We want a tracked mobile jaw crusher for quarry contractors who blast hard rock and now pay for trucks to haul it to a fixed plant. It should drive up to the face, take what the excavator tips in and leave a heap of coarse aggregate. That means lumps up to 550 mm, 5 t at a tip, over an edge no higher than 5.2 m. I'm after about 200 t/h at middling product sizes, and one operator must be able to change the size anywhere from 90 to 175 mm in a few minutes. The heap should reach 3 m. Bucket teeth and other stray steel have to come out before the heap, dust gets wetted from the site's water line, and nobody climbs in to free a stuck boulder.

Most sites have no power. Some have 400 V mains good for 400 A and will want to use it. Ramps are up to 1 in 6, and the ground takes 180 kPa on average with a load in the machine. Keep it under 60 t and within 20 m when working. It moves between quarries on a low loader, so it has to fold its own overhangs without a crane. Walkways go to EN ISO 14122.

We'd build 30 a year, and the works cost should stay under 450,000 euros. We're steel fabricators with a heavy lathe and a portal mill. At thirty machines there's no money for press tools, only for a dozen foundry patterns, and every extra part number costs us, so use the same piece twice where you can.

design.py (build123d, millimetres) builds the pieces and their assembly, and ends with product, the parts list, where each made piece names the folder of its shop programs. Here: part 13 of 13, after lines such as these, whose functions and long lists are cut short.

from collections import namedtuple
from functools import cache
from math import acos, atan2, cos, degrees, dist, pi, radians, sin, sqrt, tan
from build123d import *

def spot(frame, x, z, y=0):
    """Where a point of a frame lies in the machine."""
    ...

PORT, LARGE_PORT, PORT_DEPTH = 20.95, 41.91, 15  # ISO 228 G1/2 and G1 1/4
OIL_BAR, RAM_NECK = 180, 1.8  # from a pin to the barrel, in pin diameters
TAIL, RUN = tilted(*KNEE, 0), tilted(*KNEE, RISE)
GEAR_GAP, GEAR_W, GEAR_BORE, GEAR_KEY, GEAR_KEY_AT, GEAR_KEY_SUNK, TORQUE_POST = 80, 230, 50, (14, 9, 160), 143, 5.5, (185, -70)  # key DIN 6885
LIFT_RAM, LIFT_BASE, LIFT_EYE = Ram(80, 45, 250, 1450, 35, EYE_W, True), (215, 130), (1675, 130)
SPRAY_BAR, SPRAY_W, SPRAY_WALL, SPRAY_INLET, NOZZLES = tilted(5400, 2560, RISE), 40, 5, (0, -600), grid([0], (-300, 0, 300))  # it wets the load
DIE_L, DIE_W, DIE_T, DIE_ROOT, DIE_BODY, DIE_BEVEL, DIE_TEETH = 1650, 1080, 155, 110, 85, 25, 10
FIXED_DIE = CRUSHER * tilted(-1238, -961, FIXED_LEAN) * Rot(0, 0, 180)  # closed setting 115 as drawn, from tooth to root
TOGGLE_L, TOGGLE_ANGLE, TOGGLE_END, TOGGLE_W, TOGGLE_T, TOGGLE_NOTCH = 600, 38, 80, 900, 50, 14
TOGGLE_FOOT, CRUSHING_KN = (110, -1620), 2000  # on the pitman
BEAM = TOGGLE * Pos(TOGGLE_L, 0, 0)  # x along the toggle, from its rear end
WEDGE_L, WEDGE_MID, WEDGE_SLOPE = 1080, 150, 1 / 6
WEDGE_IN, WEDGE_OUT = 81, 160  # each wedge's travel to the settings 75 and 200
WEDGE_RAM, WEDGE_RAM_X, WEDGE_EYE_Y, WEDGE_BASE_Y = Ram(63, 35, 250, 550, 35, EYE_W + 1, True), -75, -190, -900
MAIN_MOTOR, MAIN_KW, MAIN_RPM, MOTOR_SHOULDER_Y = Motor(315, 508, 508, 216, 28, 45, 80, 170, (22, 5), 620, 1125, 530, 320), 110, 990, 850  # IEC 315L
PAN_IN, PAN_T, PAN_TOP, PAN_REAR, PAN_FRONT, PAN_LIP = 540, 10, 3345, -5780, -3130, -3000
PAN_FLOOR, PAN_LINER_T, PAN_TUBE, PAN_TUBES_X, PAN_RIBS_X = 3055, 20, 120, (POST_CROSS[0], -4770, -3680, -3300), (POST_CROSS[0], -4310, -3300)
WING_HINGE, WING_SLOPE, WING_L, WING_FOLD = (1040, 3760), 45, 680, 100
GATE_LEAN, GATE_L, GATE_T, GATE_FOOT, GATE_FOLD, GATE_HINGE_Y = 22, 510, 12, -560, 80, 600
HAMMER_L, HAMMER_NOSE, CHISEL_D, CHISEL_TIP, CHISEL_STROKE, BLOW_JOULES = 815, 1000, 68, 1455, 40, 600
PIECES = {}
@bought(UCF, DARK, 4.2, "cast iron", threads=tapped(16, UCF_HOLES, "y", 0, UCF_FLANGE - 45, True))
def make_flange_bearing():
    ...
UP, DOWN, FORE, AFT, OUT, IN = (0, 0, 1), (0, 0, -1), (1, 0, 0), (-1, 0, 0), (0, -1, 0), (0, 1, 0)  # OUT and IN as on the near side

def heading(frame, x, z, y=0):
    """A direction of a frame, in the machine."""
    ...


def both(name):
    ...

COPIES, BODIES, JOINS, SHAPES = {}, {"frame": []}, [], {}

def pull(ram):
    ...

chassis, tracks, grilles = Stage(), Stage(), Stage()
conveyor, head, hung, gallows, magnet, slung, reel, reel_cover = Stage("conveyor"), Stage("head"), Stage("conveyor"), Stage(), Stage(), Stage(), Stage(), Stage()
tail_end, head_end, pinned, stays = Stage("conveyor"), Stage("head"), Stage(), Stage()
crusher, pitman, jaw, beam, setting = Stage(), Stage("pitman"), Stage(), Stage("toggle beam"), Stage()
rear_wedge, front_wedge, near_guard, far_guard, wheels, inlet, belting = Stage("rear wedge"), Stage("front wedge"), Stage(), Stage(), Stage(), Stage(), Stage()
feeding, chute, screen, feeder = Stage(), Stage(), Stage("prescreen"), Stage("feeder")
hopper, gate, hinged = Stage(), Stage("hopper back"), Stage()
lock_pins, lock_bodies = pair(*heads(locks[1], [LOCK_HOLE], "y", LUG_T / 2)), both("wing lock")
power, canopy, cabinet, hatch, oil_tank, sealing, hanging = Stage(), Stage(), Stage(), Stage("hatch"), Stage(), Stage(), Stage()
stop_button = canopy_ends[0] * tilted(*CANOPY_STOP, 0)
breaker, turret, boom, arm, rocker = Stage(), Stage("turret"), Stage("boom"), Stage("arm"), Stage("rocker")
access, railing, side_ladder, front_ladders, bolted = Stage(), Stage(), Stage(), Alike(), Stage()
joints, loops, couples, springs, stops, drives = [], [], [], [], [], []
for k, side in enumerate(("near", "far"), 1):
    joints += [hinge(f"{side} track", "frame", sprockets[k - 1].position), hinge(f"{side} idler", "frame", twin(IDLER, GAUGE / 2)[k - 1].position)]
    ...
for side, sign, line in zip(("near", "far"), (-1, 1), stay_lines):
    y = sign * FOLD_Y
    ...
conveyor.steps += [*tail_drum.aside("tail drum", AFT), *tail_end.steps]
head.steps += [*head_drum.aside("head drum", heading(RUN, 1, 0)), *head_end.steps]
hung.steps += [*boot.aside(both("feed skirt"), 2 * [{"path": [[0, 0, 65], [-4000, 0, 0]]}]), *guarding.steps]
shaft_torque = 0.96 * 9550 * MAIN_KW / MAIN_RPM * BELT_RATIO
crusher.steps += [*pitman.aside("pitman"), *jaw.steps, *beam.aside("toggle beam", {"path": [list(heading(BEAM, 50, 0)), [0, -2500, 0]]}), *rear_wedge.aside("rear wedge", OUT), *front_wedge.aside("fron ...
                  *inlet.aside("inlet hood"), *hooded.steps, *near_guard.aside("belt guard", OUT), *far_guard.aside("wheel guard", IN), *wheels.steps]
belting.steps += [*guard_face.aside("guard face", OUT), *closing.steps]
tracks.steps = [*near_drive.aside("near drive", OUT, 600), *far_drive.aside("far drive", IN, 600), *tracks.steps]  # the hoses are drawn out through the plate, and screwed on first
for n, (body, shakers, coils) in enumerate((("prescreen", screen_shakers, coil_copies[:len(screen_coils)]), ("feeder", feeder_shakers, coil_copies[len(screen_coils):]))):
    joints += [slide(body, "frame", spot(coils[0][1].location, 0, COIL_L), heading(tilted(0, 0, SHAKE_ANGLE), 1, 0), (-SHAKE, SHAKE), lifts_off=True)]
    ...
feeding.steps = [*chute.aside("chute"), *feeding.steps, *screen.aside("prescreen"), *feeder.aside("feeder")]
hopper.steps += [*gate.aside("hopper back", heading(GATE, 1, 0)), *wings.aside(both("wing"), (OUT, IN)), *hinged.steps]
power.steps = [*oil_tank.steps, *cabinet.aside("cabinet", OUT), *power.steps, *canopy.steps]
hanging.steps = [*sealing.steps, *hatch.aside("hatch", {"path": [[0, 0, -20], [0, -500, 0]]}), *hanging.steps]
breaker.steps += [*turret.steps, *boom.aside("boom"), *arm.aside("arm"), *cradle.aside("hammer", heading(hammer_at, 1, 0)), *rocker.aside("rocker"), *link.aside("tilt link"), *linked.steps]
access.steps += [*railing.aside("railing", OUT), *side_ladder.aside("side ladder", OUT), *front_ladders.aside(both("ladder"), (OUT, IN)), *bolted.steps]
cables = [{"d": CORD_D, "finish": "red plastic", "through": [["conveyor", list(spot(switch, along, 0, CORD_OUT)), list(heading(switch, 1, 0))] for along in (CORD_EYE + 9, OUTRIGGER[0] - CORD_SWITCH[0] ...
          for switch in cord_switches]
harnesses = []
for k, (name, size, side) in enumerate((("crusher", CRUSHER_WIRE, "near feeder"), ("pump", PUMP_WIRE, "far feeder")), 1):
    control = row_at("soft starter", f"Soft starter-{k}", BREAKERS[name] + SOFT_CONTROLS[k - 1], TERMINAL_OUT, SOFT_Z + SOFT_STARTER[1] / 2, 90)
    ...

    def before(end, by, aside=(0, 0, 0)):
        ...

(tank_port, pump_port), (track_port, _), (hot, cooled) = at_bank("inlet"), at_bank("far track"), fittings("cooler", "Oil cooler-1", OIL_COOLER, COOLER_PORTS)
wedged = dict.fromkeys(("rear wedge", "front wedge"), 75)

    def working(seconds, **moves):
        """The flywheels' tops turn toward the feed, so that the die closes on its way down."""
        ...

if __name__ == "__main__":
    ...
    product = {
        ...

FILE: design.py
        "pieces": PIECES, "bodies": BODIES, "joins": JOINS,
        "joints": joints, "loops": loops, "couples": couples, "springs": springs, "stops": stops, "drives": drives, "cables": cables, "harnesses": harnesses,
        "tools": [{"on": "Pan floor liner-1", "at": [-4300, 0, PAN_FLOOR + PAN_T + PAN_LINER_T], "payload_kg": 6000}],
        "fills": [{"in": "Oil tub-1", "of": "mineral oil", "litres": 190}],
        "order": [*chassis.steps, *gallows.steps, *stays.steps, *conveyor.aside("conveyor", {"path": [[0, 0, -200], [9000, 0, 0]]}), *pinned.steps, *grilles.steps, *tracks.steps,
                  *crusher.aside("crusher", UP, 3500), *belting.steps, *feeding.steps, *hopper.steps, *power.steps,
                  *head.aside("head", heading(RUN, 1, 0)), *hung.steps, *reel.steps, *reel_cover.aside("reel cover", OUT), *magnet.aside("magnet", IN, 4000), *slung.steps,
                  *hanging.steps, *breaker.steps, *access.steps],
        "show": [{"move": {**dict.fromkeys(both("track"), 120), **dict.fromkeys(lock_bodies, 500), **wedged}, "seconds": 1},
                 {"move": {**dict.fromkeys(both("wing"), WING_FOLD), "near stay slide": 0.9 * LIFT_RAM.stroke}, "seconds": 0.75}, *[{"move": {"hopper back": angle}, "seconds": 0.4} for angle in (GATE_FOLD / 2, 0)],
                 {"move": dict.fromkeys([*both("wing"), "near stay slide"], 0), "seconds": 0.75}, {"move": dict.fromkeys(lock_bodies, 0), "seconds": 0.5},
                 working(1, boom=-19, turret=23), working(2, arm=25, hammer=94), working(3, boom=-10, arm=55, hammer=54, chisel=-CHISEL_STROKE), working(4, chisel=0),
                 working(5, boom=-19, arm=25, hammer=94)],
        "spec": {"size": [18100, 4000, 5420], "grams": 52_000_000,
                 "volts": 400, "watts": 191_000,
                 "mates": [["Main valve bank-1", "G1/2 port", list(before(track_port, PORT_DEPTH)), list(track_port.way)], ["Head shaft-1", f"keyed shaft {GEAR_BORE}"],
                           ["Motor pulley-1", f"keyed hub {MAIN_MOTOR.d}"], ["Canopy near wall-1", "22 hole", list(stop_button.position), OUT]],
                 "work": [{"drive": "rear wedge", "by": "fluid", "out": "toggle beam", "travel": round((WEDGE_IN + WEDGE_OUT) * WEDGE_SLOPE), "newtons": 84_000, "rated": round(pull(WEDGE_RAM))}],
                 "flows": [{"of": "water", "bar": 3, "in": list(spot(SPRAY_BAR, 0, SPRAY_W / 2 - 2, SPRAY_INLET[1])), "out": list(spot(SPRAY_BAR, 0, -SPRAY_W / 2 - 9)), "bore": 1.5}],
                 "loads": [{"on": "Jaw die-1", "newtons": 1000 * CRUSHING_KN, "way": list(heading(FIXED_DIE, 1, 0)), "at": list(spot(FIXED_DIE, -DIE_BODY, -DIE_L / 4))},
                           {"on": "Toggle seat-2", "newtons": 1000 * CRUSHING_KN, "way": list(heading(BEAM, 1, 0)), "at": list(spot(BEAM, TOGGLE_END / 2, 0))},
                           {"joint": "eccentric shaft", "newton_metres": round(shaft_torque)}, *[{"in": f"{ram} barrel-1", "bar": OIL_BAR} for ram in ("Wedge", "Hopper")]]},
    }
